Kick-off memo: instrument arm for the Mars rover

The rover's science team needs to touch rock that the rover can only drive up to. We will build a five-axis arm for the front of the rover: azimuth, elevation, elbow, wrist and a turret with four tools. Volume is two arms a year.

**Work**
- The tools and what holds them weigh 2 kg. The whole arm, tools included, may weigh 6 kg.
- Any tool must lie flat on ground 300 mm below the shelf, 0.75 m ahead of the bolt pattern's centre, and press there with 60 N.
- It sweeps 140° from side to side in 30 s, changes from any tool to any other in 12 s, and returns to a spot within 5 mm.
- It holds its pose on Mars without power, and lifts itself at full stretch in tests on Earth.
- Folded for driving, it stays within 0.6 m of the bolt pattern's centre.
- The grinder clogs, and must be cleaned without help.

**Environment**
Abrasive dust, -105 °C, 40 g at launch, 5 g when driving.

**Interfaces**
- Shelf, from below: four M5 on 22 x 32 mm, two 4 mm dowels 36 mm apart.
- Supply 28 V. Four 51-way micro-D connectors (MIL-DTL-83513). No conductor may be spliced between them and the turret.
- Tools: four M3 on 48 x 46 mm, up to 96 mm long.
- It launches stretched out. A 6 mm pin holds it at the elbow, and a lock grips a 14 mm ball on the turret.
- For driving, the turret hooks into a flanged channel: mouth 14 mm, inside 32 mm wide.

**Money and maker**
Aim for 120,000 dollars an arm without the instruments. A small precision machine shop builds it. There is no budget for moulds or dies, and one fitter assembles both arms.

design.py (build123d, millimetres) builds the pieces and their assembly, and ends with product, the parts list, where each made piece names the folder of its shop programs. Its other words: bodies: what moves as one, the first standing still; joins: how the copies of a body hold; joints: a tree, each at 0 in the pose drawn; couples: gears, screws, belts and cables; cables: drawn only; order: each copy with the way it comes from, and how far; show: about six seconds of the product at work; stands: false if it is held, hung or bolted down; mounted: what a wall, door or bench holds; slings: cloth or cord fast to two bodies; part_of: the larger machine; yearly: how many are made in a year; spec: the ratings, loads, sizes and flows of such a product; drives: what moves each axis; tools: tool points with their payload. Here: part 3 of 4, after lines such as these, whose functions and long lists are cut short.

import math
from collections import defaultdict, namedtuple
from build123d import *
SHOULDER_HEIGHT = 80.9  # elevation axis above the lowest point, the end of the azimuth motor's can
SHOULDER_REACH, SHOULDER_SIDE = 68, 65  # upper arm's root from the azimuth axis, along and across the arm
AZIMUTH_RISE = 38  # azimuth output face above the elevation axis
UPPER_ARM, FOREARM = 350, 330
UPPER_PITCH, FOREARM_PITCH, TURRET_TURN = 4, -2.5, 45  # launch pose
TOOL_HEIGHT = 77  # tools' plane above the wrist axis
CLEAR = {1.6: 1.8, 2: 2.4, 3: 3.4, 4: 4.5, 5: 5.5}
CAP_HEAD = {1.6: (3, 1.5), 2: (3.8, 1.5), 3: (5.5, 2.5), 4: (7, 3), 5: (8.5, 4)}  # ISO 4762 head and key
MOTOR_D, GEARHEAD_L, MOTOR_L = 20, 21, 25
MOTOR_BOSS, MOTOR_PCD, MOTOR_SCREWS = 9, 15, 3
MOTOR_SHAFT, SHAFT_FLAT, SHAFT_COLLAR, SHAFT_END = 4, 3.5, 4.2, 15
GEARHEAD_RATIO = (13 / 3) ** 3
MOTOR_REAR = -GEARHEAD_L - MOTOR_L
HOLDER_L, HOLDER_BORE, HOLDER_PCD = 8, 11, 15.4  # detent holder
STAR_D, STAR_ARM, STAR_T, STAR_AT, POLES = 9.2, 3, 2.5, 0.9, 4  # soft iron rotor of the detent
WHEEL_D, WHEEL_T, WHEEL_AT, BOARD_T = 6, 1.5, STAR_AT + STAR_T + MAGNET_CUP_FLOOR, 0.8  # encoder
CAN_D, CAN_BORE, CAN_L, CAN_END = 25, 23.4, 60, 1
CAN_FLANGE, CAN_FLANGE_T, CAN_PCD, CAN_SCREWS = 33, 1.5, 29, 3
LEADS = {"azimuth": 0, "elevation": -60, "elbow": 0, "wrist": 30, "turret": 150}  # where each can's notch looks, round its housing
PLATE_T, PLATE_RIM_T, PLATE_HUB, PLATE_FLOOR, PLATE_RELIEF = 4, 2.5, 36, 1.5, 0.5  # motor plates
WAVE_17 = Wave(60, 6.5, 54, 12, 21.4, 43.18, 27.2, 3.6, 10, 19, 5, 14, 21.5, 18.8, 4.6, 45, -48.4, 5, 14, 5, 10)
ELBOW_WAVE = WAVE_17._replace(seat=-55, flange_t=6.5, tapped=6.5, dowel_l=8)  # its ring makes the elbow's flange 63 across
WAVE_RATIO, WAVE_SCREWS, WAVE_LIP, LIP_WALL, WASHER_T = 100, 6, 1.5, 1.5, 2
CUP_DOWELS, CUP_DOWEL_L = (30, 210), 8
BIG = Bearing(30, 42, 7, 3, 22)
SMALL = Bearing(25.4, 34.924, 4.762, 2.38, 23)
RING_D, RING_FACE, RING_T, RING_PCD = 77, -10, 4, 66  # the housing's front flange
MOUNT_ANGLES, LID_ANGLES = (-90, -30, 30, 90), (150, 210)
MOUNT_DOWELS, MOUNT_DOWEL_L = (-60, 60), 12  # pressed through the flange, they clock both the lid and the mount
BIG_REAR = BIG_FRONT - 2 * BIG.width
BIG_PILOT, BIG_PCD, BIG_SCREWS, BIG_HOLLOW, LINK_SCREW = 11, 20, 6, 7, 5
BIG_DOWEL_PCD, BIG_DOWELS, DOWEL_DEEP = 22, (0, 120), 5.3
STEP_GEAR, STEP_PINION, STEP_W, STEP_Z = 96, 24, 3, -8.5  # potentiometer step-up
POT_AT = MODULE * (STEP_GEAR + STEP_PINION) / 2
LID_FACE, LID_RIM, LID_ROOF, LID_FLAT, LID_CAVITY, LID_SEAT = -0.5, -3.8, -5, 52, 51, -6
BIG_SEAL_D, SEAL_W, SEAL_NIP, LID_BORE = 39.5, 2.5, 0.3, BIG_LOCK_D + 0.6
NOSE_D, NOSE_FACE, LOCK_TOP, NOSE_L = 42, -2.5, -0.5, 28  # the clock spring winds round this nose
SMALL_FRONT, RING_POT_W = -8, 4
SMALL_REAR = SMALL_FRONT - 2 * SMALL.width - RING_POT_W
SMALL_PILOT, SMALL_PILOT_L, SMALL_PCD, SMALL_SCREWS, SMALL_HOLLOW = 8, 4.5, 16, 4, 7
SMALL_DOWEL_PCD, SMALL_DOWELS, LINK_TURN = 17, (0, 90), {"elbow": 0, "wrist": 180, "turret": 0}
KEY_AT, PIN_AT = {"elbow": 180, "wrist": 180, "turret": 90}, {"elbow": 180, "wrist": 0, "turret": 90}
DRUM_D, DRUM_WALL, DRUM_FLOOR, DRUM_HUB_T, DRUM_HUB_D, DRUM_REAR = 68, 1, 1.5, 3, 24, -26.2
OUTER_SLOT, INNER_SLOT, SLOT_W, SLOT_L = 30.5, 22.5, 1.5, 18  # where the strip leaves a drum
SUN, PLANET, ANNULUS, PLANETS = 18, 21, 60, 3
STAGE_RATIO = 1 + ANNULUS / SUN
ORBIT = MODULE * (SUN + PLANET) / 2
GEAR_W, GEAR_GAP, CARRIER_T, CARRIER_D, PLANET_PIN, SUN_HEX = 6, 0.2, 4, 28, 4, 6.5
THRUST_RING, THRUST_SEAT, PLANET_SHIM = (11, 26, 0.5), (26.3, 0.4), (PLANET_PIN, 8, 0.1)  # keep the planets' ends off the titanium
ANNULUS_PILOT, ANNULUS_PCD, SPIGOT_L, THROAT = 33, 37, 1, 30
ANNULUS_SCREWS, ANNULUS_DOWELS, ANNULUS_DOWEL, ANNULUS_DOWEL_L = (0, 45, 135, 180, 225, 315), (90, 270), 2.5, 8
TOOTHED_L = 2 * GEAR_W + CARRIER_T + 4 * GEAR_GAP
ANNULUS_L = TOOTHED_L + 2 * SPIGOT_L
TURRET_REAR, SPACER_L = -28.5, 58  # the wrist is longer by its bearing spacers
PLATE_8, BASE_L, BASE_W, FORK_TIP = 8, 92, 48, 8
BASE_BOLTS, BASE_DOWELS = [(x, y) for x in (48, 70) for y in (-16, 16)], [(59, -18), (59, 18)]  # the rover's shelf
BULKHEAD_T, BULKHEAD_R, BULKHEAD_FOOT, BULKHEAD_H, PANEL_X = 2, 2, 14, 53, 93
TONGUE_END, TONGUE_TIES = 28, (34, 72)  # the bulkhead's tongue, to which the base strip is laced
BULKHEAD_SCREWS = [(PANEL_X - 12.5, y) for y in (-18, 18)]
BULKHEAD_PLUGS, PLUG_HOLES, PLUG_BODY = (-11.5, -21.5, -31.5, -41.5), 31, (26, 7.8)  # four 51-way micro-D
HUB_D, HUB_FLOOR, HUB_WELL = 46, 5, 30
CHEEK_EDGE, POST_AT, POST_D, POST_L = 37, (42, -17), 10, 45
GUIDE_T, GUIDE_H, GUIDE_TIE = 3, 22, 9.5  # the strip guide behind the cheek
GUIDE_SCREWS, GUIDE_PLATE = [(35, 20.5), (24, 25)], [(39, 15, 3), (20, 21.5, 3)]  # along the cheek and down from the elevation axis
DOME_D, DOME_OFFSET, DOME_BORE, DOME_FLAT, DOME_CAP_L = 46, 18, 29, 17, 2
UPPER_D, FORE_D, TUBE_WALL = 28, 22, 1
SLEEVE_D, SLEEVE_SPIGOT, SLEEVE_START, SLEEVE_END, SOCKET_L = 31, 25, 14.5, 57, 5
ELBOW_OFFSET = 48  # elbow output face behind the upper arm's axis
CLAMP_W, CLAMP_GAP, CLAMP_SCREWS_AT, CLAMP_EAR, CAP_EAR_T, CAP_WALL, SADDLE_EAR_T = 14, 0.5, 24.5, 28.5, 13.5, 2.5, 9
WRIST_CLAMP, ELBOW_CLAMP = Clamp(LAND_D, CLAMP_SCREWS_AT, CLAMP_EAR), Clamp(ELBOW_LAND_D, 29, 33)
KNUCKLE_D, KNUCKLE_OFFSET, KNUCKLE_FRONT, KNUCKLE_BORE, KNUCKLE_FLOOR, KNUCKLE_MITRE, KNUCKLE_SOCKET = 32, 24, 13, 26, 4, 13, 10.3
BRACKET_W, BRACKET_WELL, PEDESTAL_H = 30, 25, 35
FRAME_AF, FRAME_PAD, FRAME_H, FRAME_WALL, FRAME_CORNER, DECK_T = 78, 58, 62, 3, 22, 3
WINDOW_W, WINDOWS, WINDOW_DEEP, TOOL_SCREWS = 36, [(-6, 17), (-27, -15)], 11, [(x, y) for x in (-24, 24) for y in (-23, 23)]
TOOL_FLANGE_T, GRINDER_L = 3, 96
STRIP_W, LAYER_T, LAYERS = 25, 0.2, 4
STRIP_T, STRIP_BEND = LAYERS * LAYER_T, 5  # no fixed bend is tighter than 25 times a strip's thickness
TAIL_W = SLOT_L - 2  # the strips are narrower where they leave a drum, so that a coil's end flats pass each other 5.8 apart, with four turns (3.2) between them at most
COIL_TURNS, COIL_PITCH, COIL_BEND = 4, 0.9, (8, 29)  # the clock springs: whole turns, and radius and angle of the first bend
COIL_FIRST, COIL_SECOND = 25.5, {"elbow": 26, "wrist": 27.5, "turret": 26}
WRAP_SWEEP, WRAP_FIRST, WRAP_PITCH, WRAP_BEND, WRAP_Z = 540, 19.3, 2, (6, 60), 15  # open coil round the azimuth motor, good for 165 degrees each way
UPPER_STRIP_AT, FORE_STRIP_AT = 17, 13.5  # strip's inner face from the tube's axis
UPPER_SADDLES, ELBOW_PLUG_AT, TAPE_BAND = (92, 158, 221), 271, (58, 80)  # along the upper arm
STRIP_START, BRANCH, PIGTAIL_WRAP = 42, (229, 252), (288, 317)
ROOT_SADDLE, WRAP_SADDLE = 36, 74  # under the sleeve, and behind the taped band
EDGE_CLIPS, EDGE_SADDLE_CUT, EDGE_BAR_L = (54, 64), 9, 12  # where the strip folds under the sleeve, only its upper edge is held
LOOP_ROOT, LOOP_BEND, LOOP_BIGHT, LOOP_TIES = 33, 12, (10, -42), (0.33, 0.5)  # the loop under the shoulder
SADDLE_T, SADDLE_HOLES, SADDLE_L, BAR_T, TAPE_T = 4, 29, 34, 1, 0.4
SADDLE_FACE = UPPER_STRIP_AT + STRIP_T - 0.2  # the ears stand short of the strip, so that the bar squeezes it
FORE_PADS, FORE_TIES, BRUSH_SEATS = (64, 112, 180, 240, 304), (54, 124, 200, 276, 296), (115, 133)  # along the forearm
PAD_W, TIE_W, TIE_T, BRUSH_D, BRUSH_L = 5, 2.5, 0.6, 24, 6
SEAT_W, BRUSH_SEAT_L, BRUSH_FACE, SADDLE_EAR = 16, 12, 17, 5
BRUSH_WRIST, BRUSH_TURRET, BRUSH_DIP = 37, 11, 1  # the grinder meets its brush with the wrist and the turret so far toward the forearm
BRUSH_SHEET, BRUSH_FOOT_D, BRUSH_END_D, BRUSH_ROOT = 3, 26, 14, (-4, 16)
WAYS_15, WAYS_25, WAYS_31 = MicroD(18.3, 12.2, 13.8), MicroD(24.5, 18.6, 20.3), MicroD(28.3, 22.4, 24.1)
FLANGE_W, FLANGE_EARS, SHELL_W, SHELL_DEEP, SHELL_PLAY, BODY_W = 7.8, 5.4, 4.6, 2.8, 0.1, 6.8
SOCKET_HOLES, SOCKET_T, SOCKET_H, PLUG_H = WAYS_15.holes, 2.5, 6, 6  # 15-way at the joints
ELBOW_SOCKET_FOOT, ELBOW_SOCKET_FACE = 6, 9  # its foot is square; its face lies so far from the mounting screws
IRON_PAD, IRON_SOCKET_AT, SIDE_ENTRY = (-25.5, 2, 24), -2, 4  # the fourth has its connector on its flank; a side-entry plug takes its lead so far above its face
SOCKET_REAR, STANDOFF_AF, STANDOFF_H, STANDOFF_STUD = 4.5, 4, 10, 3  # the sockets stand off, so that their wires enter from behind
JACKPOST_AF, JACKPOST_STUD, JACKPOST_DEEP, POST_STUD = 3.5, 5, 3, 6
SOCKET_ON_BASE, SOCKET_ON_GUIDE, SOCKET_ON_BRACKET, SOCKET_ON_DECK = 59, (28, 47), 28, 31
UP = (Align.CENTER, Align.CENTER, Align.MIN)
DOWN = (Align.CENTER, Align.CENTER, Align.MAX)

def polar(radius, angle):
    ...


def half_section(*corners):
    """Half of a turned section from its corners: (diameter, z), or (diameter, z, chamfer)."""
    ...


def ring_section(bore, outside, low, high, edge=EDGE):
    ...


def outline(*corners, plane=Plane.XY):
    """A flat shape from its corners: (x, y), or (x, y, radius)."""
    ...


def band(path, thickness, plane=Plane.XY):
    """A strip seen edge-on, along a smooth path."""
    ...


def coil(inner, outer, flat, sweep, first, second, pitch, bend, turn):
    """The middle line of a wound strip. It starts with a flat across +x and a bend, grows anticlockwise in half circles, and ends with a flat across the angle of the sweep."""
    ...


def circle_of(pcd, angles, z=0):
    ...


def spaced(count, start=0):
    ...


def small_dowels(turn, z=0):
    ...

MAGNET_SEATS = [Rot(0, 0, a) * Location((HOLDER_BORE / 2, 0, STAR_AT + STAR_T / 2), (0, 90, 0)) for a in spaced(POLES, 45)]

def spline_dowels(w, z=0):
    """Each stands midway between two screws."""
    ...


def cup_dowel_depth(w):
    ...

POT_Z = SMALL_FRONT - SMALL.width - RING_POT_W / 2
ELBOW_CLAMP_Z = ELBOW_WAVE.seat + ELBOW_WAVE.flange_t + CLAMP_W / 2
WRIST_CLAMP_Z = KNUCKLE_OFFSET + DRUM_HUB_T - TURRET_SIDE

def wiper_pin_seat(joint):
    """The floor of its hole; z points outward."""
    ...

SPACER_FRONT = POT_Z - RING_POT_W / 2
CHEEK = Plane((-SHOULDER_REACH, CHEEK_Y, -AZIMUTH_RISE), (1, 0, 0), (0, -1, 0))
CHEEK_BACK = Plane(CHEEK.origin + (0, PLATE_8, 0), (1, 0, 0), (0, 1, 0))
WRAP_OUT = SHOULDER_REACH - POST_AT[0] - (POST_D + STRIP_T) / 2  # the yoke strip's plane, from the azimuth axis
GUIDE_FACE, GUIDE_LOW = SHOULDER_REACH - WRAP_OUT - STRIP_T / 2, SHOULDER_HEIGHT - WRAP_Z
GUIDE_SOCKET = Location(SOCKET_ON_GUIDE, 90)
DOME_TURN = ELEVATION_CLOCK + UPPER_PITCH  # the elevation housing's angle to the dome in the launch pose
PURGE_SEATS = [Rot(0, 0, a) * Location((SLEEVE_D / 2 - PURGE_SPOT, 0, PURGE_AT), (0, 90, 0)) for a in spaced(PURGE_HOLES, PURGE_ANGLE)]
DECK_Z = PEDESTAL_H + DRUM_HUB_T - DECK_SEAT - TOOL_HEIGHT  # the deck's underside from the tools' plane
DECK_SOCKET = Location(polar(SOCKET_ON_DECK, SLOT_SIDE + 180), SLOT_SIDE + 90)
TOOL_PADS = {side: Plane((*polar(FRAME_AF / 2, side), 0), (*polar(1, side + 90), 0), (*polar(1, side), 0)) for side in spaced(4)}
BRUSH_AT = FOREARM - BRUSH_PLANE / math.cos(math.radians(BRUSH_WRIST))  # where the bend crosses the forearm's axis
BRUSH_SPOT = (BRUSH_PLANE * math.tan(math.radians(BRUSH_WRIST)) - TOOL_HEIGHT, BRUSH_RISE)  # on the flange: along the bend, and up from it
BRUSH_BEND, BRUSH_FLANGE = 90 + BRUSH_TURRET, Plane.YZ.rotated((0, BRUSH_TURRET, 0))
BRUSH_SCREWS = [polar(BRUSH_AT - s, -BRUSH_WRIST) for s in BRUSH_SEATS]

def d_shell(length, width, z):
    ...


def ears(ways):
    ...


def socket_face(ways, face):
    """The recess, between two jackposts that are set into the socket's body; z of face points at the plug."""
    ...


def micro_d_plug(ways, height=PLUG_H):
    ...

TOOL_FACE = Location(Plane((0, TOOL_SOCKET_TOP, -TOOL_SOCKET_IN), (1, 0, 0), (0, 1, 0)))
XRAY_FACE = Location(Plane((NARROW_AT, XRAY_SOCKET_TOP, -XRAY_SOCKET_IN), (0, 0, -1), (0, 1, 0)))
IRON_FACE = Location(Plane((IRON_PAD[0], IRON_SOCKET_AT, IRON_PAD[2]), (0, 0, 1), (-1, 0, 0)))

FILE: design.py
def make_bulkhead_plug():
    with BuildPart() as plug:
        with BuildSketch():
            RectangleRounded(PLUG_HOLES + 5.4, 8.9, 1)
            with GridLocations(PLUG_HOLES, 0, 2, 1):
                Circle(2 / 2, mode=Mode.SUBTRACT)
        extrude(amount=-SOCKET_T)
        Box(*PLUG_BODY, SOCKET_H, align=DOWN)
        extrude(d_shell(25, 5.8, 0), 5, dir=(0, 0, 1))
        extrude(d_shell(24, 4.8, 5), 4, dir=(0, 0, -1), mode=Mode.SUBTRACT)
    return plug.part


ELBOW_FACE = Location(Plane((0, ELBOW_SOCKET_FACE, FLANGE_W / 2), (1, 0, 0), (0, 1, 0)))


def make_elbow_socket():
    """Right-angle micro-D: its foot is screwed to a saddle (z = 0), behind its jackposts, and it opens to +y."""
    foot = ELBOW_SOCKET_FOOT
    with BuildPart() as socket:
        extrude(outline((-foot / 2, 0), (ELBOW_SOCKET_FACE, 0), (ELBOW_SOCKET_FACE, FLANGE_W), (foot / 2, FLANGE_W, 0.5), (foot / 2, foot), (-foot / 2, foot, 0.5), plane=Plane.YZ), SADDLE_L / 2, both=True)
        with GridLocations(SADDLE_HOLES, 0, 2, 1):
            Hole(CLEAR[1.6] / 2)
        socket_face(WAYS_31, ELBOW_FACE)
    return socket.part


def make_elbow_plug():
    return micro_d_plug(WAYS_31, ELBOW_PLUG_AT - ELBOW_SOCKET_FACE - BRANCH[1])


def strip(path, start, width, plane=Plane.XY, thickness=STRIP_T):
    """A run of flex strip: its edge follows the path in the plane, from start to start + width across it."""
    return extrude(band(path, thickness, plane.offset(start)), width, dir=plane.z_dir, mode=Mode.PRIVATE)


def bent(*points, radius=STRIP_BEND):
    with BuildLine() as path:
        FilletPolyline(*points, radius=radius)
    return Wire(path.edges())


def narrow(start, heading, length):
    """Trims both edges of a run, which lie above and below z = 0, to a tail: from start, for a length, and out again at 45 degrees."""
    frame, edge = Plane(start, heading, Vector(heading).cross(Vector(0, 0, 1))), STRIP_W / 2 + 1
    for side in (-1, 1):
        trim = outline((-1, side * TAIL_W / 2), (length, side * TAIL_W / 2), (length + edge - TAIL_W / 2, side * edge), (-1, side * edge), plane=frame)
        extrude(trim, 2 * STRIP_BEND, both=True, mode=Mode.SUBTRACT)


WRAP_IN = (CAN_D + STRIP_T) / 2
BASE_TOP = SHOULDER_HEIGHT + AZIMUTH_RISE + RING_FACE - RING_T
BASE_RUN, BASE_RISE = BASE_TOP - PLATE_8 - BULKHEAD_H + BULKHEAD_T + STRIP_T / 2, PANEL_X - BULKHEAD_T - SOCKET_H - STRIP_T / 2  # on the tongue, and behind the plugs
COIL_FRONT = DRUM_HUB_T - DRUM_FLOOR - 0.3
COIL_REAR = COIL_FRONT - STRIP_W
COIL_SWEEP = {"elbow": 180 - UPPER_PITCH + FOREARM_PITCH, "wrist": 180 + FOREARM_PITCH, "turret": 180}  # from slot to slot in the launch pose
UPPER_RUN = UPPER_STRIP_AT + STRIP_T / 2
FRONT_RUN = SADDLE_FACE + 1.5  # where branch and pigtail enter the elbow's connector, behind the line of its jackscrews


def make_base_strip():
    with BuildPart() as run:
        add(strip(bent((WRAP_IN, WRAP_Z + STRIP_W), (WRAP_IN, BASE_RUN), (BASE_RISE, BASE_RUN), (BASE_RISE, BASE_TOP - PLATE_8 + BULKHEAD_PLUGS[0] + 4)), -STRIP_W / 2, STRIP_W, Plane.XZ))
    return run.part


def make_azimuth_coil():
    """Its inner flat is bonded to the motor's can, and its outer one lies on the strip guide."""
    with BuildPart() as wrap:
        add(strip(coil(WRAP_IN, WRAP_OUT, STRIP_W, WRAP_SWEEP, WRAP_FIRST, WRAP_FIRST + WRAP_PITCH / 2, WRAP_PITCH, *WRAP_BEND), 0, STRIP_W))
    return wrap.part


def make_yoke_strip():
    post, front, start, top = SHOULDER_HEIGHT + POST_AT[1], -SHOULDER_SIDE - STRIP_W / 2, -STRIP_W / 2, WRAP_Z + STRIP_W
    with BuildPart() as run:
        extrude(outline((start, WRAP_Z), (start, top), (-28, top, 12), (front + STRIP_W, post - 9, 6), (front + STRIP_W, post), (front, post), (front, post - 22, 20), (-36, WRAP_Z, 30),
                        plane=Plane.YZ.offset(-WRAP_OUT)), STRIP_T / 2, both=True)
    return run.part

def loop_path():
    """The slack bight under the shoulder, from the upper arm's root over the post; origin on the elevation axis."""
    with BuildLine() as path:
        root = Line(*[Vector(-s, -UPPER_RUN).rotate(Axis.Z, -UPPER_PITCH) for s in (STRIP_START, LOOP_ROOT)])
        lead = JernArc(root @ 1, root % 1, LOOP_BEND, -40)
        over = CenterArc(POST_AT, (POST_D + STRIP_T) / 2, 180, -180)
        Spline(lead @ 1, LOOP_BIGHT, over @ 0, tangents=(lead % 1, over % 0))
    return Wire(path.edges())


def make_elevation_loop():
    with BuildPart() as loop:
        add(strip(loop_path(), -STRIP_W / 2, STRIP_W, Plane.XZ))
    return loop.part


def make_upper_arm_strip():
    """Behind the tube, with the fold under the sleeve."""
    back, end, edge = UPPER_RUN, INNER_SLOT - UPPER_ARM, STRIP_W / 2
    with BuildPart() as run:
        add(strip(bent((-STRIP_START, back), (end, back), (end, ELBOW_OFFSET + COIL_REAR)), -edge, STRIP_W))
        narrow((end, back, 0), (1, 0, 0), STRIP_BEND + 2)
        add(strip(bent((back, 0), (back, -back), (-edge, -back)), -STRIP_START - STRIP_W, STRIP_W, Plane.YZ))
    return run.part


def over_the_tube(span, start, top):
    return strip(bent(start, (start[0], top), (-FRONT_RUN, top), (-FRONT_RUN, -STRIP_W / 2 - 2), radius=6), -span[1], span[1] - span[0], Plane.YZ, LAYER_T)


def make_elbow_branch():
    with BuildPart() as run:
        add(over_the_tube(BRANCH, (UPPER_RUN, STRIP_W / 2), STRIP_W / 2 + 6.5))
    return run.part


def make_elbow_pigtail():
    with BuildPart() as run:
        add(over_the_tube(PIGTAIL_WRAP, ((UPPER_D + LAYER_T) / 2, 0), STRIP_W / 2 + 6.5))
        with Locations((-ELBOW_PLUG_AT - ELBOW_SOCKET_FOOT / 2, -FRONT_RUN, 0)):
            Box(PIGTAIL_WRAP[0] - ELBOW_PLUG_AT, LAYER_T, STRIP_W, align=(Align.MAX, Align.CENTER, Align.CENTER))
    return run.part


def clock_spring(joint):
    """A length of the same strips. At each end flat they turn a corner in their own plane, and leave the drum along its axis."""
    with BuildPart() as spring:
        add(strip(coil(INNER_SLOT, OUTER_SLOT, TAIL_W, 360 * COIL_TURNS + COIL_SWEEP[joint], COIL_FIRST, COIL_SECOND[joint], COIL_PITCH, *COIL_BEND), 0, STRIP_W))
    return spring.part


def make_forearm_strip():
    """In front of the tube; it turns into the elbow's drum, and round the knuckle into the wrist's."""
    front, into, clamped = -FORE_STRIP_AT - STRIP_T / 2, KNUCKLE_OFFSET + DRUM_HUB_T - COIL_FRONT, DRUM_HUB_T - COIL_FRONT + SADDLE_T
    with BuildLine() as path:
        FilletPolyline((-OUTER_SLOT, -into), (-OUTER_SLOT, front), (-FOREARM, front), radius=STRIP_BEND)
        CenterArc((-FOREARM, front + OUTER_SLOT), OUTER_SLOT, 180, 90)
        Line((-FOREARM - OUTER_SLOT, front + OUTER_SLOT), (-FOREARM - OUTER_SLOT, into))
    with BuildPart() as run:
        add(strip(Wire(path.edges()), -STRIP_W / 2, STRIP_W))
        narrow((-OUTER_SLOT, -into, 0), (0, 1, 0), clamped)
        narrow((-FOREARM - OUTER_SLOT, into, 0), (0, -1, 0), clamped)
    return run.part


def make_wrist_strip():
    """From the wrist's drum beside the bracket and up into the turret's, narrow all the way; origin where the two axes cross."""
    edge, swing = TAIL_W / 2, math.degrees(math.acos(1 - (OUTER_SLOT - INNER_SLOT) / (2 * STRIP_BEND)))
    with BuildLine() as path:
        jog = Line((INNER_SLOT, WRIST_CLAMP_Z - COIL_REAR), (INNER_SLOT, WRIST_CLAMP_Z - DRUM_REAR))
        for turn in (-swing, swing):
            jog = JernArc(jog @ 1, jog % 1, STRIP_BEND, turn)
        Line(jog @ 1, (OUTER_SLOT, edge))
    with BuildPart() as run:
        add(strip(Wire(path.edges()), -edge, TAIL_W))
        with Locations((OUTER_SLOT, 0, 0)):
            Box(STRIP_T, TAIL_W, PEDESTAL_H + DRUM_HUB_T - COIL_FRONT, align=UP)
    return run.part


TURRET_STRIP_L = 22


def make_turret_strip():
    with BuildPart() as run:
        Box(STRIP_T, TAIL_W, TURRET_STRIP_L, align=DOWN)
    return run.part


def make_strip_tape():
    with BuildPart() as tape:
        Box(STRIP_T + 2 * TAPE_T, STRIP_W + 2 * TAPE_T, PAD_W)
        Box(STRIP_T, STRIP_W, PAD_W, mode=Mode.SUBTRACT)
    return tape.part


def make_lacing():
    """Flat cord round tube and strip, with its knot underneath."""
    with BuildSketch() as bundle:
        Circle(FORE_D / 2)
        add(outline((FORE_STRIP_AT + STRIP_T, STRIP_W / 2), (FORE_STRIP_AT, STRIP_W / 2), polar(FORE_D / 2, 96), polar(FORE_D / 2, -96), (FORE_STRIP_AT, -STRIP_W / 2), (FORE_STRIP_AT + STRIP_T, -STRIP_W / 2)))
    with BuildPart() as cord:
        extrude(offset(bundle.sketch, TIE_T, mode=Mode.PRIVATE), TIE_W / 2, both=True)
        with Locations((FORE_D / 4, -STRIP_W / 2 - 0.4, 0)):
            Sphere(1.6)
        extrude(bundle.sketch, TIE_W, both=True, mode=Mode.SUBTRACT)
    return cord.part


def flat_tie(thickness):
    """The same cord round the strip alone, or round it and a sheet behind it."""
    with BuildPart() as cord:
        Box(thickness + 2 * TIE_T, STRIP_W + 2 * TIE_T, TIE_W)
        fillet(cord.edges().filter_by(Axis.Z), TIE_T)
        with Locations((0, STRIP_W / 2 + 1.4, 0)):
            Sphere(1.2)
        Box(thickness, STRIP_W, TIE_W, mode=Mode.SUBTRACT)
    return cord.part


# ================================================================ Bought: tools. z = 0 is the turret's pad, y is up
def tool_flange():
    with BuildSketch() as flange:
        RectangleRounded(FRAME_PAD - 2, FRAME_H - 6, 5)
        with Locations(TOOL_SCREWS):
            Circle(CLEAR[3] / 2, mode=Mode.SUBTRACT)
    extrude(flange.sketch, TOOL_FLANGE_T)


def chamfered(width, height, corner, z):
    x, y = width / 2, height / 2
    return outline((x, corner - y), (x, y - corner), (x - corner, y), (corner - x, y), (-x, y - corner), (-x, corner - y), (corner - x, -y), (x - corner, -y), plane=Plane.XY.offset(z))


def screw_heads(*seats, size=1.6):
    """A tool's own screws; z points out of the face."""
    head, key = CAP_HEAD[size]
    with Locations(*seats):
        Cylinder(head / 2, 2 * size)
        with Locations((0, 0, size)):
            Hole(key / 2, size / 2)


def make_xray_head():
    with BuildPart() as head:
        tool_flange()
        revolve(half_section((0, 0), (60, 0), (60, 22, 1.5), (56, 24), (53, 44), (49, 44), (49, 47), (0, 47)), Axis.Z)
        screw_heads(*[Rot(0, 0, a) * Location((30, 0, 17), (0, 90, 0)) for a in spaced(6)])
    return head.part


def make_xray_contact_ring():
    with BuildPart() as ring:
        revolve(half_section((38, 47), (51, 47, 0.5), (51, 53, 1.5), (44, 53), (43, 51.5), (41, 51.5), (40, 53), (38, 53)), Axis.Z)
    return ring.part


def make_xray_doors():
    with BuildPart() as doors:
        with Locations((0, 0, 47)):
            Cylinder(37.6 / 2, 2, align=UP)
        with Locations((0, 0, 48.5)):
            Box(1, 40, 1, align=UP, mode=Mode.SUBTRACT)
    return doors.part


def make_iron_spectrometer():
    with BuildPart() as head:
        tool_flange()
        extrude(chamfered(41, 66, 9, TOOL_FLANGE_T), 80, dir=(0, 0, 1))
        with Locations((0, 0, 83)):
            Hole(15 / 2, 6)
        extrude(chamfered(43, 68, 9, 79.6) - chamfered(40.2, 65.2, 8.8, 79.6), 0.4, dir=(0, 0, 1), mode=Mode.SUBTRACT)  # seam of the end cover
        screw_heads(*[Pos(x, y, 83) for x, y in ((-17.5, -21), (-17.5, 0), (-17.5, 21), (17.5, -21), (17.5, 0), (17.5, 21), (0, -29), (0, 29))])
    return head.part


def make_iron_contact_plate():
    with BuildPart() as plate:
        extrude(chamfered(38, 50, 9, 88), 2, dir=(0, 0, 1))
        Hole(15 / 2)
        with Locations((0, 0, 83)), GridLocations(28, 30, 2, 2):
            Cylinder(2, 5, align=UP)
    return plate.part


def make_iron_connector():
    with BuildPart() as cover:
        with BuildSketch(Plane.YZ.offset(IRON_PAD[0])):
            with Locations(IRON_PAD[1:]):
                RectangleRounded(22, 26, 7)
        extrude(amount=5)
        socket_face(WAYS_15, IRON_FACE)
    return cover.part


def make_imager_mount():
    with BuildPart() as mount:
        tool_flange()
        with Locations((0, 9, 0)):
            Box(41, 42, 14, align=UP)
        with Locations((6, 32, 6)):
            Cylinder(8, 32, align=UP)  # the dust cover's motor
            Cylinder(5.5, 40, align=UP)
        screw_heads(*[Location((20.5, y, 8), (0, 90, 0)) for y in (-6, 4, 14)], size=2)
        with Locations((-10, 21, 14)):
            Cylinder(4, 28, align=UP)  # switches of the contact probe
    return mount.part


def make_imager_electronics():
    with BuildPart() as box:
        with Locations((0, -23.5, TOOL_FLANGE_T)):
            Box(41, 23, 56, align=UP)
        chamfer(box.edges().filter_by(Axis.Z), 1)
        with Locations([Location((20.5, y, 18), (0, 90, 0)) for y in (-18, -29)]):
            Cylinder(1.9, 3)
        screw_heads(*[Pos(x, -32, 59) for x in (-17, 17)], Pos(-17, -16, 59), *[Location((20.5, y, 54), (0, 90, 0)) for y in (-15.5, -31.5)])
        with Locations((17, -16, 59)):
            Cylinder(1, 8, align=UP)  # contact probe
        with Locations((17, -16, 67)):
            Sphere(2.2)
    return box.part


def make_imager_optics():
    with BuildPart() as lens:
        with Locations((0, 0, 14)):
            Box(38, 24, 30, align=UP)
            chamfer(lens.edges().filter_by(Axis.Z), 3)
            Cylinder(11.5, 42, align=UP)
        with Locations((0, 0, 56)):
            Hole(8, 3)
    return lens.part


def make_imager_dust_cover():
    with BuildPart() as cover:
        with Locations((6, 44, 46)):
            Cylinder(18, 1.2, align=UP)
    return cover.part


def make_grinder():
    with BuildPart() as body:
        tool_flange()
        extrude(chamfered(68, 68, 16, TOOL_FLANGE_T), 52, dir=(0, 0, 1))
        with BuildSketch(Plane.XY.offset(TOOL_FLANGE_T)):
            with Locations([Location((1.2 * x, 1.2 * y), math.degrees(math.atan2(y, x))) for x, y in TOOL_SCREWS]):
                SlotOverall(21, 7.5)
        extrude(amount=60, mode=Mode.SUBTRACT)
        extrude(chamfered(70, 70, 16, 46) - chamfered(67, 67, 15.7, 46), 0.5, dir=(0, 0, 1), mode=Mode.SUBTRACT)  # seam between cover and front plate
        screw_heads(*[Location((x, side * 34, z), (-side * 90, 0, 0)) for side in (-1, 1) for x in (-13, 13) for z in (9, 42)])
        revolve(half_section((0, 55), (58, 55), (58, 60), (48, 68), (44, 68), (44, 90, 2), (0, 90)), Axis.Z)
        with Locations((11, 0, 90), (-11, 0, 90)):
            Cylinder(3, 4, align=UP)
        with Locations((11, 0, GRINDER_L), (-11, 0, GRINDER_L)):
            Cylinder(10, 2, align=DOWN)  # grinding wheel and brush
        with Locations(Location((0, 21, 70), (-15, 0, 0))):
            Cone(2, 4, 20, align=UP)  # the side brush sweeps the cuttings away
    return body.part


def make_grinder_guard():
    """The sprung frame whose two balls meet the rock first."""
    with BuildPart() as guard:
        revolve(ring_section(72, 80, GRINDER_L - 2, GRINDER_L), Axis.Z)
        with Locations((36.5, 0, 40), (-36.5, 0, 40)):
            Box(5, 12, 55, align=UP)
        with Locations([Location((side * 36.5, 0, z), (90, 0, 0)) for side in (-1, 1) for z in (44, 66, 86)]):
            Cylinder(2, 15)  # pivots of the links
        with Locations([Location((side * 37, y, 76), (0, 90, 0)) for side in (-1, 1) for y in (-9, 9)]):
            Torus(7, 0.7)  # their wire springs
        with Locations((38, 0, GRINDER_L), (-38, 0, GRINDER_L)):
            Sphere(4)
    return guard.part


def make_brush():
    with BuildPart() as brush:
        revolve(half_section((0, -BRUSH_SHEET), (3, -BRUSH_SHEET, 0.3), (3, 0), (BRUSH_D, 0, 0.5), (BRUSH_D, 2), (BRUSH_D - 3, 2), (BRUSH_D - 1, BRUSH_L), (8, BRUSH_L), (8, 2), (0, 2)), Axis.Z)
    return brush.part


# ================================================================ Where each copy lies, on which body, and the order of work
def facing(origin, x_dir, z_dir):
    return Location(Plane(origin, x_dir, z_dir))


def xyz(vector):
    return [round(v, 4) + 0.0 for v in vector]


def point(at, *local):
    return xyz((at * Pos(*local)).position)


def way(at, *local):
    return xyz((at * Pos(*local)).position - at.position)


def up(z, turn=0):
    return Location((0, 0, z), turn)


FLIP, TO_X = Rot(0, 180, 0), Rot(0, 90, 0)
ACROSS = Location(Plane((0, 0, 0), (0, -1, 0), (-1, 0, 0)))  # z along a link, x toward its front, y up

AZIMUTH = Pos(0, 0, SHOULDER_HEIGHT + AZIMUTH_RISE)
SHOULDER = Pos(-SHOULDER_REACH, -SHOULDER_SIDE, SHOULDER_HEIGHT)
UPPER = SHOULDER * Rot(0, UPPER_PITCH, 0)
ELEVATION_OUT = UPPER * facing((0, DOME_OFFSET, 0), (1, 0, 0), (0, -1, 0))
ELEVATION = ELEVATION_OUT * up(0, DOME_TURN)
ELBOW = UPPER * facing((-UPPER_ARM, ELBOW_OFFSET, 0), (1, 0, 0), (0, 1, 0))
FORE = Pos(point(ELBOW, 0, 0, DRUM_HUB_T + KNUCKLE_OFFSET)) * Rot(0, FOREARM_PITCH, 0)
ELBOW_OUT = FORE * facing((0, -DRUM_HUB_T - KNUCKLE_OFFSET, 0), (-1, 0, 0), (0, 1, 0))
WRIST_OUT = FORE * facing((-FOREARM, DRUM_HUB_T + KNUCKLE_OFFSET, 0), (-1, 0, 0), (0, -1, 0))
WRIST = facing(WRIST_OUT.position, (0, 0, 1), (0, -1, 0))
CROSSING = Pos(point(WRIST, 0, 0, WRIST_CLAMP_Z))  # where the wrist and turret axes meet
TURRET_OUT = CROSSING * facing((0, 0, PEDESTAL_H + DRUM_HUB_T), (1, 0, 0), (0, 0, -1))
TURRET = TURRET_OUT * up(0, 180)
TOOLS = CROSSING * up(TOOL_HEIGHT, TURRET_TURN)
BASE = Pos(0, 0, BASE_TOP)

places, bodies = defaultdict(list), {name: [] for name in ("base", "yoke", "upper arm", "forearm", "wrist", "turret")}
joins, hinges, couples, motors, motor_frames, parts = [], [], [], {}, {}, {}


def put(piece, body, *locations):
    """Notes copies of a piece, and gives their names."""
    names = [f"{piece}-{len(places[piece]) + k + 1}" for k in range(len(locations))]
    places[piece] += locations
    bodies.setdefault(body, []).extend(names)
    return names


def step(copies, at=None, along=(0, 0, 1), travel=30):
    return {"put": copies} if at is None else {"put": copies, "from": way(at, *along), "travel": travel}


def laid(copies, how="wound"):
    return {"put": copies, "in_place": how}


def group(name, steps, at, along=(0, 0, 1), travel=60):
    return [{"group": name, "steps": steps}, step([f"@{name}"], at, along, travel)]


def join(copies, host, kind):
    joins.extend([copy, host[0], kind] for copy in copies)
    return copies


def screws(size, length, body, at, spots, clear=6):
    """Cap screws whose heads bear on z = 0 of at."""
    return step(put(f"Screw M{size}x{length}", body, *[at * Pos(*spot) for spot in spots]), at, travel=length + clear)


def pressed(piece, body, host, at, spots, along=(0, 0, 1)):
    """Dowels that stand on spots of at."""
    return step(join(put(piece, body, *[at * Pos(*spot) for spot in spots]), host, "press"), at, along, 20)


def poured(piece, body, at, host):
    return laid(join(put(piece, body, at), host, "glue"), "poured")


def hinge(name, on, at, drive, ratio, between, **kind):
    hinges.append({"name": name, "type": "hinge", "on": on, "moves": name, "at": point(at, 0, 0, 0), "axis": way(at, 0, 0, 1)})
    couples.append({"follows": name, "drive": drive, "ratio": ratio, "between": between, **kind})


BACK = (0, 0, -1)
THERMISTORS = {"azimuth": (0, 21, PLATE_T - PLATE_RIM_T), "turret": (0, 18.5, 0)}  # on the motor plates


def motor_end(joint, body, at, plate_piece, shaft_turn=0):
    """Gear motor on its plate, with heater, detent and encoder."""
    rear, rotor_body = at * up(MOTOR_REAR) * FLIP, f"{joint} rotor"
    plate, gearhead, motor = put(plate_piece, body, at), put("Gearhead", body, at), put("Motor", body, at)
    shaft, rotor = put("Gearhead shaft", f"{joint} input", at * up(0, shaft_turn)), put("Rotor", rotor_body, at)
    holder, cup = put("Detent holder", body, rear), put("Magnet cup", rotor_body, rear * up(STAR_AT + STAR_T))
    hinge(rotor_body, body, at * up(MOTOR_REAR + 2), f"{joint} input", GEARHEAD_RATIO, rotor + shaft, unit=True)
    motors[joint], motor_frames[joint] = motor + rotor, at
    bead = [step(join(put("Thermistor", body, at * Pos(THERMISTORS[joint]) * FLIP), plate, "glue"), at, BACK, 5)] if joint in THERMISTORS else []
    return [
        step(plate), *bead, step(gearhead + shaft + motor + rotor, at, BACK, 25),
        screws(2, 5, body, at * up(PLATE_FLOOR), circle_of(MOTOR_PCD, spaced(MOTOR_SCREWS))),
        laid(join(put("Heater", body, at * up(-GEARHEAD_L)), gearhead, "glue")),
        step(join(put("Detent star", rotor_body, rear * up(STAR_AT, 45)), rotor, "glue"), rear, travel=10),
        step(join(cup, rotor, "glue"), rear, travel=10), step(join(put("Encoder wheel", rotor_body, rear * up(WHEEL_AT)), cup, "glue"), rear, travel=10),
        *group(f"{joint} detent", [step(holder), *[step(join(put("Detent magnet", body, rear * seat), holder, "glue"), rear * seat, travel=8) for seat in MAGNET_SEATS]], rear, travel=12),
        step(join(put("Encoder board", body, rear * up(HOLDER_L)), motor, "solder"), rear, travel=10),
        screws(1.6, 12, body, rear * up(HOLDER_L + BOARD_T), circle_of(HOLDER_PCD, (0, 180))),
        step(join(put("Can grommet", body, at), plate, "glue"), at, (0, 1, 0), 12)]


def can_steps(body, at):
    return [step(put("Motor can", body, at), at, BACK, CAN_L + 5), screws(2, 5, body, at * up(-CAN_FLANGE_T) * Rot(180, 0, 0), circle_of(CAN_PCD, spaced(CAN_SCREWS, -30)))]


def bearing(size, fixed, turning, at):
    return put(f"{size} bearing outer ring", fixed, at) + put(f"{size} bearing inner ring", turning, at) + put(f"{size} bearing balls", turning, at)


def wave_motor(w, at, leads):
    return at * up(w.seat - w.width - PLATE_T, leads - 90)


def strain_wave(joint, size, w, fixed, turning, at, out, leads=0):
    """Cup, circular spline and motor, from the housing's rear."""
    motor, name = wave_motor(w, at, leads), size.lower()
    cup, washer = put(f"{size} flexspline", turning, out * up(w.seat)), out * up(w.seat + w.cup - w.boss_t - WASHER_T)
    steps = motor_end(joint, fixed, motor, f"{size} motor plate")
    plug = put(f"{size} wave generator", f"{joint} input", motor * up(SHAFT_COLLAR))
    join(plug, bodies[f"{joint} input"], "glue")  # retaining compound keeps it against the shaft's collar
    set_screws = [motor * up(SHAFT_COLLAR + w.width + w.hub_h / 2, a) * Pos(tip + 5, 0) * TO_X for a, tip in ((0, SHAFT_FLAT - MOTOR_SHAFT / 2), (90, MOTOR_SHAFT / 2))]
    hinge(f"{joint} input", fixed, motor, joint, -WAVE_RATIO, plug + cup, unit=True)
    return [
        pressed("Dowel 3x8", turning, parts[f"{joint} shaft"], out, circle_of(w.pin_pcd, CUP_DOWELS, w.seat + w.cup + cup_dowel_depth(w) - CUP_DOWEL_L), BACK),
        step(cup, at, BACK, 40), step(put(f"{size} cup washer", turning, washer), at, BACK, 35),
        screws(w.bolt, w.bolt_l, turning, washer * FLIP, circle_of(w.boss_pcd, spaced(WAVE_SCREWS)), 25),
        pressed(f"Dowel 3x{w.dowel_l}", fixed, parts[joint], at, spline_dowels(w, w.seat - w.dowel_l / 2), BACK),
        step(put(f"{size} circular spline", fixed, at * up(w.seat)), at, BACK, 15),
        *group(f"{joint} motor", [*steps, step(plug, motor, travel=15), *[step(put("Set screw", f"{joint} input", seat), seat, travel=25) for seat in set_screws]], at, BACK, 25),
        screws(3, w.screw, fixed, at * up(w.seat - w.width - PLATE_RIM_T) * FLIP, circle_of(w.pcd, spaced(w.holes))),
        *can_steps(fixed, motor)]


def shoulder_actuator(joint, fixed, turning, at, out, leads):
    housing, shaft, lid = put("Shoulder housing", fixed, at), put("Shoulder shaft", turning, out), put("Azimuth lid" if joint == "azimuth" else "Shoulder lid", fixed, at)
    pot_at = at * Pos(-POT_AT, 0, RING_FACE - RING_T)
    wheel = put("Step-up gear", turning, at * up(STEP_Z))
    pot_shaft = put("Potentiometer shaft", f"{joint} potentiometer", pot_at * up(0, 180 / STEP_PINION))
    pinion = put("Step-up pinion", f"{joint} potentiometer", at * Pos(-POT_AT, 0, STEP_Z) * up(0, 180 / STEP_PINION))
    hinge(f"{joint} potentiometer", fixed, pot_at, joint, -STEP_GEAR / STEP_PINION, pinion + wheel)
    parts[joint], parts[f"{joint} shaft"] = housing, shaft
    return [
        step(housing), pressed("Dowel 3x12", fixed, housing, at, circle_of(RING_PCD, MOUNT_DOWELS, RING_FACE - (RING_T + MOUNT_DOWEL_L) / 2)),
        *group(f"{joint} spindle", [step(shaft), pressed("Dowel 3x10", turning, shaft, out, circle_of(BIG_DOWEL_PCD, BIG_DOWELS, -DOWEL_DEEP)),
                                    *[step(bearing("Shoulder", fixed, turning, at * up(BIG_REAR + k * BIG.width)), at) for k in (0, 1)]], at, travel=30),
        step(put("Bearing clamp ring", fixed, at * up(RING_FACE)), at, travel=20), step(wheel, at, travel=20),
        step(put("Shoulder lock ring", turning, out * up(STEP_Z + STEP_W)), at, travel=15),
        {"put": put("Potentiometer", fixed, pot_at) + pot_shaft, "path": [way(at, 0, 0, -10), way(at, -25, 0, 0)]},
        step(join(pinion, pot_shaft, "glue"), at, travel=10),
        *group(f"{joint} lid", [step(lid), step(join(put("Shoulder seal", fixed, at * up(LID_ROOF)), lid, "press"), at, BACK, 12)], at, travel=20),
        screws(4, 8, fixed, at * up(LID_SEAT), circle_of(RING_PCD, LID_ANGLES)),
        *strain_wave(joint, "Shoulder", WAVE_17, fixed, turning, at, out, leads)]


def front_end(joint, fixed, turning, at, out, shaft_steps, longer=0):
    """Shaft with its bearings and ring potentiometer, into the housing from the front; the lead is potted in its groove."""
    retainer, pin, key = put("Seal retainer", fixed, at * up(SMALL_FRONT)), out * wiper_pin_seat(joint), at * up(0, KEY_AT[joint])
    shaft = parts[f"{joint} shaft"] = shaft_steps[0]["put"]
    spacers = [step(put(name, body, at * up(SPACER_FRONT - longer)), at, travel=longer + 30) for name, body in (("Inner spacer", turning), ("Outer spacer", fixed)) if longer]
    return [
        *group(f"{joint} spindle", [
            *shaft_steps, pressed("Dowel 3x12", turning, shaft, out, small_dowels(LINK_TURN[joint], -DOWEL_DEEP)),
            step(bearing("Small", fixed, turning, at * up(SMALL_REAR - longer)), at, travel=longer + 35), *spacers, pressed("Dowel 3x4", turning, shaft, pin, [(0, 0)]),
            step(put("Ring potentiometer track", fixed, key * up(POT_Z)) + put("Ring potentiometer wiper", turning, out * up(POT_Z, PIN_AT[joint])), at),
            step(bearing("Small", fixed, turning, at * up(SMALL_FRONT - SMALL.width)), at),
            step(put("Lock ring", turning, out * up(SMALL_FRONT)), at, travel=20)], at, travel=longer + 50),
        *group(f"{joint} retainer", [step(retainer), step(join(put("Small seal", fixed, at * up(NOSE_FACE - 2 - SEAL_W)), retainer, "press"), at, BACK, 10)], at, travel=20),
        poured("Turret lead seal" if joint == "turret" else "Lead seal", fixed, key, parts[joint])]


def drum_steps(joint, fixed, turning, at, out, wall):
    """The harness is slid edgewise into the slits of the rear wall and the drum, and wound between them; at the wrist clockwise, the way that it has further to wind."""
    name, wound = joint.capitalize(), up(COIL_FRONT) * Rot(180, 0, 0) if joint == "wrist" else up(COIL_REAR)
    parts[f"{joint} drum"], parts[f"{joint} wall"] = put(f"{name} drum", turning, out), wall
    return [laid(put(f"{name} clock spring", fixed, at * wound)), laid(join(put("Drum felt", fixed, at * up(DRUM_REAR)), wall, "glue")), step(parts[f"{joint} drum"], out, travel=40)]


SADDLE_EARS = [(side * SADDLE_HOLES / 2, 0) for side in (-1, 1)]
BAR_SEAT = facing((UPPER_STRIP_AT + STRIP_T, 0, 0), (0, 1, 0), (1, 0, 0))


def strip_clamp(body, saddle_at):
    at = saddle_at * BAR_SEAT
    return [step(put("Cable bar", body, at), at, travel=8), screws(1.6, 5, body, at * up(BAR_T), SADDLE_EARS)]


def edge_clamp(body, saddle_at):
    at = saddle_at * BAR_SEAT * Pos(SADDLE_EARS[0])
    return [step(put("Edge bar", body, at), at, travel=8), screws(1.6, 5, body, at * up(BAR_T), [(0, 0)])]


def close_drum(joint, fixed, turning, at, out, inner_run, outer_run):
    """Both slots are potted round the strips, and a clamp on the drum's face takes the pull."""
    drum, wall, seat = parts[f"{joint} drum"], parts[f"{joint} wall"], out * Pos(OUTER_SLOT - UPPER_RUN, 0, DRUM_HUB_T + SADDLE_T / 2)
    join(inner_run, wall, "glue")
    join(outer_run, drum, "glue")
    return [poured("Lid seal", fixed, at, wall), poured("Drum seal", turning, out, drum),
            {"put": join(put("Cable saddle", turning, seat), drum, "glue"), "path": [way(seat, -2, 0, 0), way(seat, 0, -55, 0)]}, *strip_clamp(turning, seat)]


def lay(piece, body, at):
    """A run of the harness, which is unrolled along each link as the arm grows."""
    parts[piece] = put(piece, body, at)
    return laid(parts[piece])


def lace(piece, body, hosts, *locations):
    ties = put(piece, body, *locations)
    for host in hosts:
        join(ties, host, "tie")
    return laid(ties, "tied")


def elbow_actuator():
    housing = parts["elbow"] = put("Elbow housing", "upper arm", ELBOW)
    parts["elbow lid"] = join(put("Drum lid", "upper arm", ELBOW), housing, "glue")
    return [
        step(housing), *front_end("elbow", "upper arm", "forearm", ELBOW, ELBOW_OUT, [step(put("Elbow shaft", "forearm", ELBOW_OUT))]), step(parts["elbow lid"], ELBOW, travel=40),
        *strain_wave("elbow", "Elbow", ELBOW_WAVE, "upper arm", "forearm", ELBOW, ELBOW_OUT)]


def planetary_motor(at, longer, leads):
    return at * up(TURRET_REAR - longer - SPIGOT_L - TOOTHED_L - PLATE_T, leads - 90)


def planetary_actuator(joint, fixed, turning, at, out, turn, longer, leads):
    """Two planetary stages in one ring gear. turn: the shaft's angle in the housing, from which the teeth's phases follow."""
    name, carrier_body, motor = joint.capitalize(), f"{joint} carrier", planetary_motor(at, longer, leads)
    mesh = leads - 90  # the ring gear is clocked with the motor plate
    face = TURRET_REAR - longer - SPIGOT_L
    last_z = face - GEAR_GAP - GEAR_W
    carrier_z = last_z - GEAR_GAP - CARRIER_T
    first_z = carrier_z - GEAR_GAP - GEAR_W
    housing, shaft = put(f"{name} housing", fixed, at), put(f"{name} shaft", turning, out)
    ring = put("Ring gear", fixed, at * up(face + SPIGOT_L - ANNULUS_L, mesh))
    carrier_at = at * up(0, turn * STAGE_RATIO)
    carrier, second_sun = put("Carrier", carrier_body, carrier_at * up(carrier_z)), put("Second sun", carrier_body, carrier_at * up(carrier_z + CARRIER_T))
    motor_steps = motor_end(joint, fixed, motor, "Planetary motor plate", turn * STAGE_RATIO**2 - mesh)
    input_sun = join(put("Input sun", f"{joint} input", at * up(first_z, turn * STAGE_RATIO**2)), bodies[f"{joint} input"][:1], "glue")
    thrust_ring = join(put("Thrust ring", fixed, motor * up(PLATE_T - THRUST_SEAT[1])), motor_steps[0]["put"], "glue")
    shims = put("Planet shim", turning, *[out * Pos(p) for p in circle_of(2 * ORBIT, spaced(PLANETS), face - PLANET_SHIM[2])])
    parts[joint] = housing

    def pins(piece, body, holder, place, z):
        return pressed(piece, body, holder, place, circle_of(2 * ORBIT, spaced(PLANETS), z), BACK)

    def planets(stage, on, drive, angle, z):
        spots = [at * up(z, angle + a) * Pos(ORBIT, 0) * up(0, -angle * ANNULUS / PLANET) for a in spaced(PLANETS)]
        names = [put("Planet", f"{joint} planet {stage}{k + 1}", spot)[0] for k, spot in enumerate(spots)]
        for k, spot in enumerate(spots):
            hinge(f"{joint} planet {stage}{k + 1}", on, spot * up(GEAR_W / 2), drive, -ANNULUS / PLANET, [names[k], *ring])
        return names

    last = planets("B", turning, joint, turn, last_z)
    hinge(carrier_body, fixed, at * up(carrier_z + CARRIER_T), joint, STAGE_RATIO, second_sun + last[:1], planet=True)
    first = planets("A", carrier_body, carrier_body, turn * STAGE_RATIO, first_z)
    hinge(f"{joint} input", fixed, motor, carrier_body, STAGE_RATIO, input_sun + first[:1], planet=True)
    return [
        step(housing), *front_end(joint, fixed, turning, at, out, [step(shaft), pins("Dowel 4x12", turning, shaft, out, last_z)], longer),
        pressed("Dowel 2.5x8", fixed, housing, at * up(0, mesh), circle_of(ANNULUS_PCD, ANNULUS_DOWELS, face + SPIGOT_L - ANNULUS_DOWEL_L / 2), BACK),
        step(shims, at, BACK, 10), step(ring, at, BACK, 20), step(last, at, BACK, 25),
        *group(f"{joint} carrier", [step(carrier), step(join(second_sun, carrier, "press"), at, travel=10), pins("Dowel 4x10", carrier_body, carrier, carrier_at, carrier_z + CARRIER_T - 10)], at, BACK, 25),
        step(first, at, BACK, 15),
        *group(f"{joint} motor", [*motor_steps, step(thrust_ring, at, travel=15), step(input_sun, at, travel=15)], at, BACK, 25),
        screws(2, 25, fixed, motor * FLIP, circle_of(ANNULUS_PCD, ANNULUS_SCREWS)),
        *can_steps(fixed, motor)]


def clamp_cap(name, piece, c, body, at, dowel_z):
    """A cap on the -x side of a housing's land, clocked by its dowel."""
    seat = at * up(dowel_z, 180)
    cap = put(piece, body, seat)
    pin = join(put("Dowel 3x4", body, seat * Pos(c.land / 2 + CAP_WALL - 4, 0) * TO_X), cap, "press")
    return cap, [*group(name, [step(cap), step(pin, seat, (1, 0, 0), 8)], seat, (1, 0, 0), 30),
                 screws(4, 20, body, seat * Pos(CAP_EAR_T, 0) * TO_X, [(0, side * c.screws_at) for side in (-1, 1)])]


SOCKET_EARS = ears(WAYS_15)
GUIDE = AZIMUTH * Location(CHEEK_BACK)
SOCKETS = {joint: foot * up(STANDOFF_H) for joint, foot in {
    "azimuth": BASE * Pos(SOCKET_ON_BASE, 0, -PLATE_8) * FLIP,
    "elevation": GUIDE * GUIDE_SOCKET * up(GUIDE_T),
    "wrist": WRIST * Pos(SOCKET_ON_BRACKET, 0, WRIST_CLAMP_Z - BRACKET_W / 2) * up(0, 90) * FLIP,
    "turret": TOOLS * up(DECK_Z + DECK_T) * DECK_SOCKET}.items()}


def socket_steps(joint, body):
    at = SOCKETS[joint]
    return [step(put("Stand-off", body, *[at * Pos(*ear, -STANDOFF_H) for ear in SOCKET_EARS]), at, travel=STANDOFF_STUD + 2), step(put("Joint socket", body, at), at, travel=8),
            step(put("Jackpost", body, *[at * Pos(*ear, SOCKET_T) for ear in SOCKET_EARS]), at, travel=JACKPOST_STUD + 2)]


def mate(piece, ways, body, face):
    """A plug goes into its socket, and two jackscrews lock it."""
    return [step(put(piece, body, face), face, travel=5), screws(2, 5, body, face * up(SOCKET_T), ears(ways), 2)]


def plug_steps(joint, body):
    """The plug comes on the actuator's leads."""
    return mate("Joint plug", WAYS_15, body, SOCKETS[joint] * up(SOCKET_H))


def into_fork(joint, fixed, turning, at, out):
    """A shoulder actuator slides into its fork, and is set down on its dowels."""
    return [{"group": f"{joint} actuator", "steps": shoulder_actuator(joint, fixed, turning, at, out, LEADS[joint])}, {"put": [f"@{joint} actuator"], "path": [way(at, 0, 0, 5), way(at, -70, 0, 0)]},
            screws(4, 16, fixed, at * up(LID_SEAT), circle_of(RING_PCD, MOUNT_ANGLES)), *plug_steps(joint, fixed)]


def shoulder_link_screws(body, out, clear):
    return screws(LINK_SCREW, 14, body, out * up(HUB_FLOOR), circle_of(BIG_PCD, spaced(BIG_SCREWS, 30)), clear)

def base():
    under = BASE * up(-PLATE_8)
    plugs = [under * facing((PANEL_X - BULKHEAD_T, 0, z), (0, 1, 0), (1, 0, 0)) for z in BULKHEAD_PLUGS]
    parts["base"], bulkhead = put("Base bracket", "base", BASE), put("Bulkhead", "base", under)
    parts["bolts"] = put("Shelf bolt", "base", *[under * Pos(p) * FLIP for p in BASE_BOLTS])
    parts["plugs"] = put("Bulkhead plug", "base", *plugs)
    panel = [step(bulkhead), step(parts["plugs"], BASE, (-1, 0, 0), 25),
             step(put("Panel jackpost", "base", *[at * Pos(side * PLUG_HOLES / 2, 0, BULKHEAD_T) for at in plugs for side in (-1, 1)]), BASE, (1, 0, 0), 10)]
    steps = [step(parts["base"]), *socket_steps("azimuth", "base"), *into_fork("azimuth", "base", "yoke", AZIMUTH, AZIMUTH),
             *group("bulkhead", panel, BASE, BACK, 20), screws(4, 8, "base", under * up(-BULKHEAD_T) * Rot(180, 0, 0), BULKHEAD_SCREWS),
             lay("Base strip", "base", Location()), lay("Azimuth coil", "base", up(WRAP_Z))]
    join(parts["plugs"], parts["Base strip"], "solder")
    join(parts["Azimuth coil"], ["Motor can-1"], "glue")
    return [*steps, lace("Tongue tie", "base", [bulkhead, parts["Base strip"]], *[Pos(x, 0, BASE_RUN - BULKHEAD_T / 2) * TO_X for x in TONGUE_TIES])]


def yoke():
    post, guide = AZIMUTH * Location(CHEEK) * Pos(POST_AT), put("Strip guide", "yoke", GUIDE)
    parts["post"] = put("Cable post", "yoke", post)
    fitted = [step(put("Yoke", "yoke", AZIMUTH)), step(guide, GUIDE, travel=8), screws(3, 8, "yoke", GUIDE * up(GUIDE_T), GUIDE_SCREWS), *socket_steps("elevation", "yoke")]
    return [
        {"group": "yoke", "steps": fitted}, {"put": ["@yoke"], "path": [[0, 0, 5.5], [-90, 0, 0]]}, shoulder_link_screws("yoke", AZIMUTH, 6),
        *into_fork("elevation", "yoke", "upper arm", ELEVATION, ELEVATION_OUT), step(parts["post"], post, travel=10), lay("Yoke strip", "yoke", Location()),
        lace("Guide tie", "yoke", [guide, parts["Yoke strip"]], GUIDE * Pos(GUIDE_FACE + (STRIP_T - GUIDE_T) / 2, GUIDE_LOW - STRIP_W / 2, GUIDE_TIE)),
        lace("Loop tie", "yoke", [parts["Yoke strip"]], Pos(-WRAP_OUT, -SHOULDER_SIDE, SHOULDER_HEIGHT + POST_AT[1] - POST_D / 2 + TIE_T) * up(0, 180))]


def upper_arm():
    """Dome, sleeve, tube and elbow fitting are laser welded in a jig."""
    body, along, bight = "upper arm", UPPER * ACROSS, loop_path()
    dome, sleeve = put("Shoulder dome", body, ELEVATION_OUT), put("Shoulder sleeve", body, along)
    tube, fitting = put("Upper arm tube", body, along * up(SLEEVE_END - SOCKET_L)), put("Elbow fitting", body, ELBOW * up(ELBOW_CLAMP_Z))
    wrap = join(put("Tube wrap", body, along * up(TAPE_BAND[0])), tube, "glue")
    weldment = [step(dome), step(join(sleeve, dome, "weld"), along, travel=10), step(join(tube, sleeve, "weld"), along, travel=10), step(join(fitting, tube, "weld"), along, travel=10), laid(wrap)]
    weldment += [screws(2, 5, body, along * seat, [(0, 0)]) for seat in PURGE_SEATS]
    clamps = [along * up(ROOT_SADDLE, -90), *[along * up(s, 180) for s in (WRAP_SADDLE, *UPPER_SADDLES)]]
    clips = [along * up(s, 180) for s in EDGE_CLIPS]
    for piece, seats in (("Sleeve saddle", clamps), ("Edge saddle", clips)):
        weldment += [step(join(put(piece, body, at), host, "glue"), at, (1, 0, 0), 10) for at, host in zip(seats, (sleeve, wrap))]
    for s, turn in [*((s, 180) for s in UPPER_SADDLES), (ELBOW_PLUG_AT, 0)]:
        strap = join(put("Saddle strap", body, along * up(s - SADDLE_T / 2)), tube, "glue")
        weldment += [laid(strap), step(join(put("Cable saddle", body, along * up(s, turn)), strap, "glue"), along * up(0, turn), (1, 0, 0), 10)]
    face = along * Pos(SADDLE_FACE, 0, ELBOW_PLUG_AT) * facing((0, 0, 0), (0, -1, 0), (1, 0, 0))
    socket = put("Elbow socket", body, face)
    plugging = mate("Elbow plug", WAYS_31, body, face * ELBOW_FACE)
    actuator = group("elbow actuator", elbow_actuator(), along, travel=45)
    cap, cap_steps = clamp_cap("elbow cap", "Elbow clamp cap", ELBOW_CLAMP, body, ELBOW, ELBOW_CLAMP_Z)
    join(cap + fitting, parts["elbow"], "clamp")
    runs = [lay("Elevation loop", body, SHOULDER), lay("Upper arm strip", body, UPPER), lay("Elbow branch", body, UPPER), laid(join(put("Elbow pigtail", body, UPPER), socket, "solder"), "threaded")]
    join(parts["Elevation loop"], parts["post"], "glue")
    join(parts["Elbow branch"], plugging[0]["put"], "solder")
    ties = [SHOULDER * Location(Plane.XZ) * facing(bight @ t, (bight % t).rotate(Axis.Z, -90), bight % t) for t in LOOP_TIES]
    return [
        *group("upper arm", weldment, ELEVATION_OUT, travel=20), shoulder_link_screws(body, ELEVATION_OUT, 35),
        step(put("Dome cap", body, ELEVATION_OUT), ELEVATION_OUT, travel=45), *actuator, *cap_steps,
        step(socket, face, travel=10), screws(1.6, 10, body, face * up(ELBOW_SOCKET_FOOT), SADDLE_EARS), *plugging,
        *runs, lace("Loop tie", body, [parts["Elevation loop"]], *ties), *[each for at in clamps for each in strip_clamp(body, at)],
        *[each for at in clips for each in edge_clamp(body, at)],
        *drum_steps("elbow", body, "forearm", ELBOW, ELBOW_OUT, parts["elbow lid"])]


def link_screws(body, out):
    return screws(LINK_SCREW, 16, body, out * up(DRUM_HUB_T + KNUCKLE_FLOOR), circle_of(SMALL_PCD, spaced(SMALL_SCREWS, 45)), 35)


WRIST_LID = WRIST * up(0, -90)


def forearm_and_wrist():
    along = FORE * ACROSS
    inner, outer = put("Forearm knuckle", "forearm", ELBOW_OUT * up(DRUM_HUB_T), WRIST_OUT * up(DRUM_HUB_T, LINK_TURN["wrist"]))
    tube = put("Forearm tube", "forearm", along * up(KNUCKLE_SOCKET))
    foot = FORE * facing((-BRUSH_AT, BRUSH_FACE, 0), (1, 0, 0), (0, 1, 0)) * up(0, BRUSH_WRIST)
    brush = foot * Location(BRUSH_FLANGE) * Pos(BRUSH_SPOT) * FLIP
    weldment = [
        step(tube), step(join([inner], tube, "weld"), along, BACK, 12), step(join([outer], tube, "weld"), along, travel=12),
        step(join(put("Strip pad", "forearm", *[along * up(s) for s in FORE_PADS]), tube, "glue"), along, (1, 0, 0), 10),
        step(join(put("Brush seat", "forearm", *[along * up(s, 180) for s in BRUSH_SEATS]), tube, "glue"), foot, travel=10),
        step(put("Brush bracket", "forearm", foot), foot, travel=10), screws(3, 8, "forearm", foot * up(BRUSH_SHEET), BRUSH_SCREWS), step(put("Brush", "forearm", brush), brush, travel=10)]
    actuator = planetary_actuator("wrist", "wrist", "forearm", WRIST, WRIST_OUT, 90 - FOREARM_PITCH, SPACER_L, LEADS["wrist"])
    lid = join(put("Drum lid", "wrist", WRIST_LID), parts["wrist"], "glue")
    actuator += [step(lid, WRIST, travel=40), *drum_steps("wrist", "wrist", "forearm", WRIST_LID, WRIST_OUT, lid)]
    steps = [*group("forearm", weldment, ELBOW_OUT, travel=15), link_screws("forearm", ELBOW_OUT), *group("wrist actuator", actuator, WRIST, BACK, 15), link_screws("forearm", WRIST_OUT),
             lay("Forearm strip", "forearm", FORE)]
    run = parts["Forearm strip"]
    tapes = join(put("Strip tape", "forearm", *[along * Pos(FORE_STRIP_AT + STRIP_T / 2, 0, s) for s in FORE_PADS]), run, "glue")
    return [*steps, laid(tapes), lace("Lacing", "forearm", [tube, run], *[along * up(s) for s in FORE_TIES]),
            *close_drum("elbow", "upper arm", "forearm", ELBOW, ELBOW_OUT, parts["Upper arm strip"], run)]


INSTRUMENTS = {
    0: ("Iron spectrometer", "Iron contact plate", "Iron connector"),
    90: ("Grinder", "Grinder guard", "Grinder socket"),
    180: ("Imager mount", "Imager electronics", "Imager optics", "Imager dust cover", "Imager socket"),
    270: ("X-ray head", "X-ray contact ring", "X-ray doors", "X-ray socket")}
PADS = {side: TOOLS * Location(pad) for side, pad in TOOL_PADS.items()}
TOOL_PLUGS = {0: ("Side-entry plug", WAYS_15, IRON_FACE), 90: ("Tool plug", WAYS_25, TOOL_FACE), 180: ("Tool plug", WAYS_25, TOOL_FACE), 270: ("Side-entry plug", WAYS_15, XRAY_FACE)}
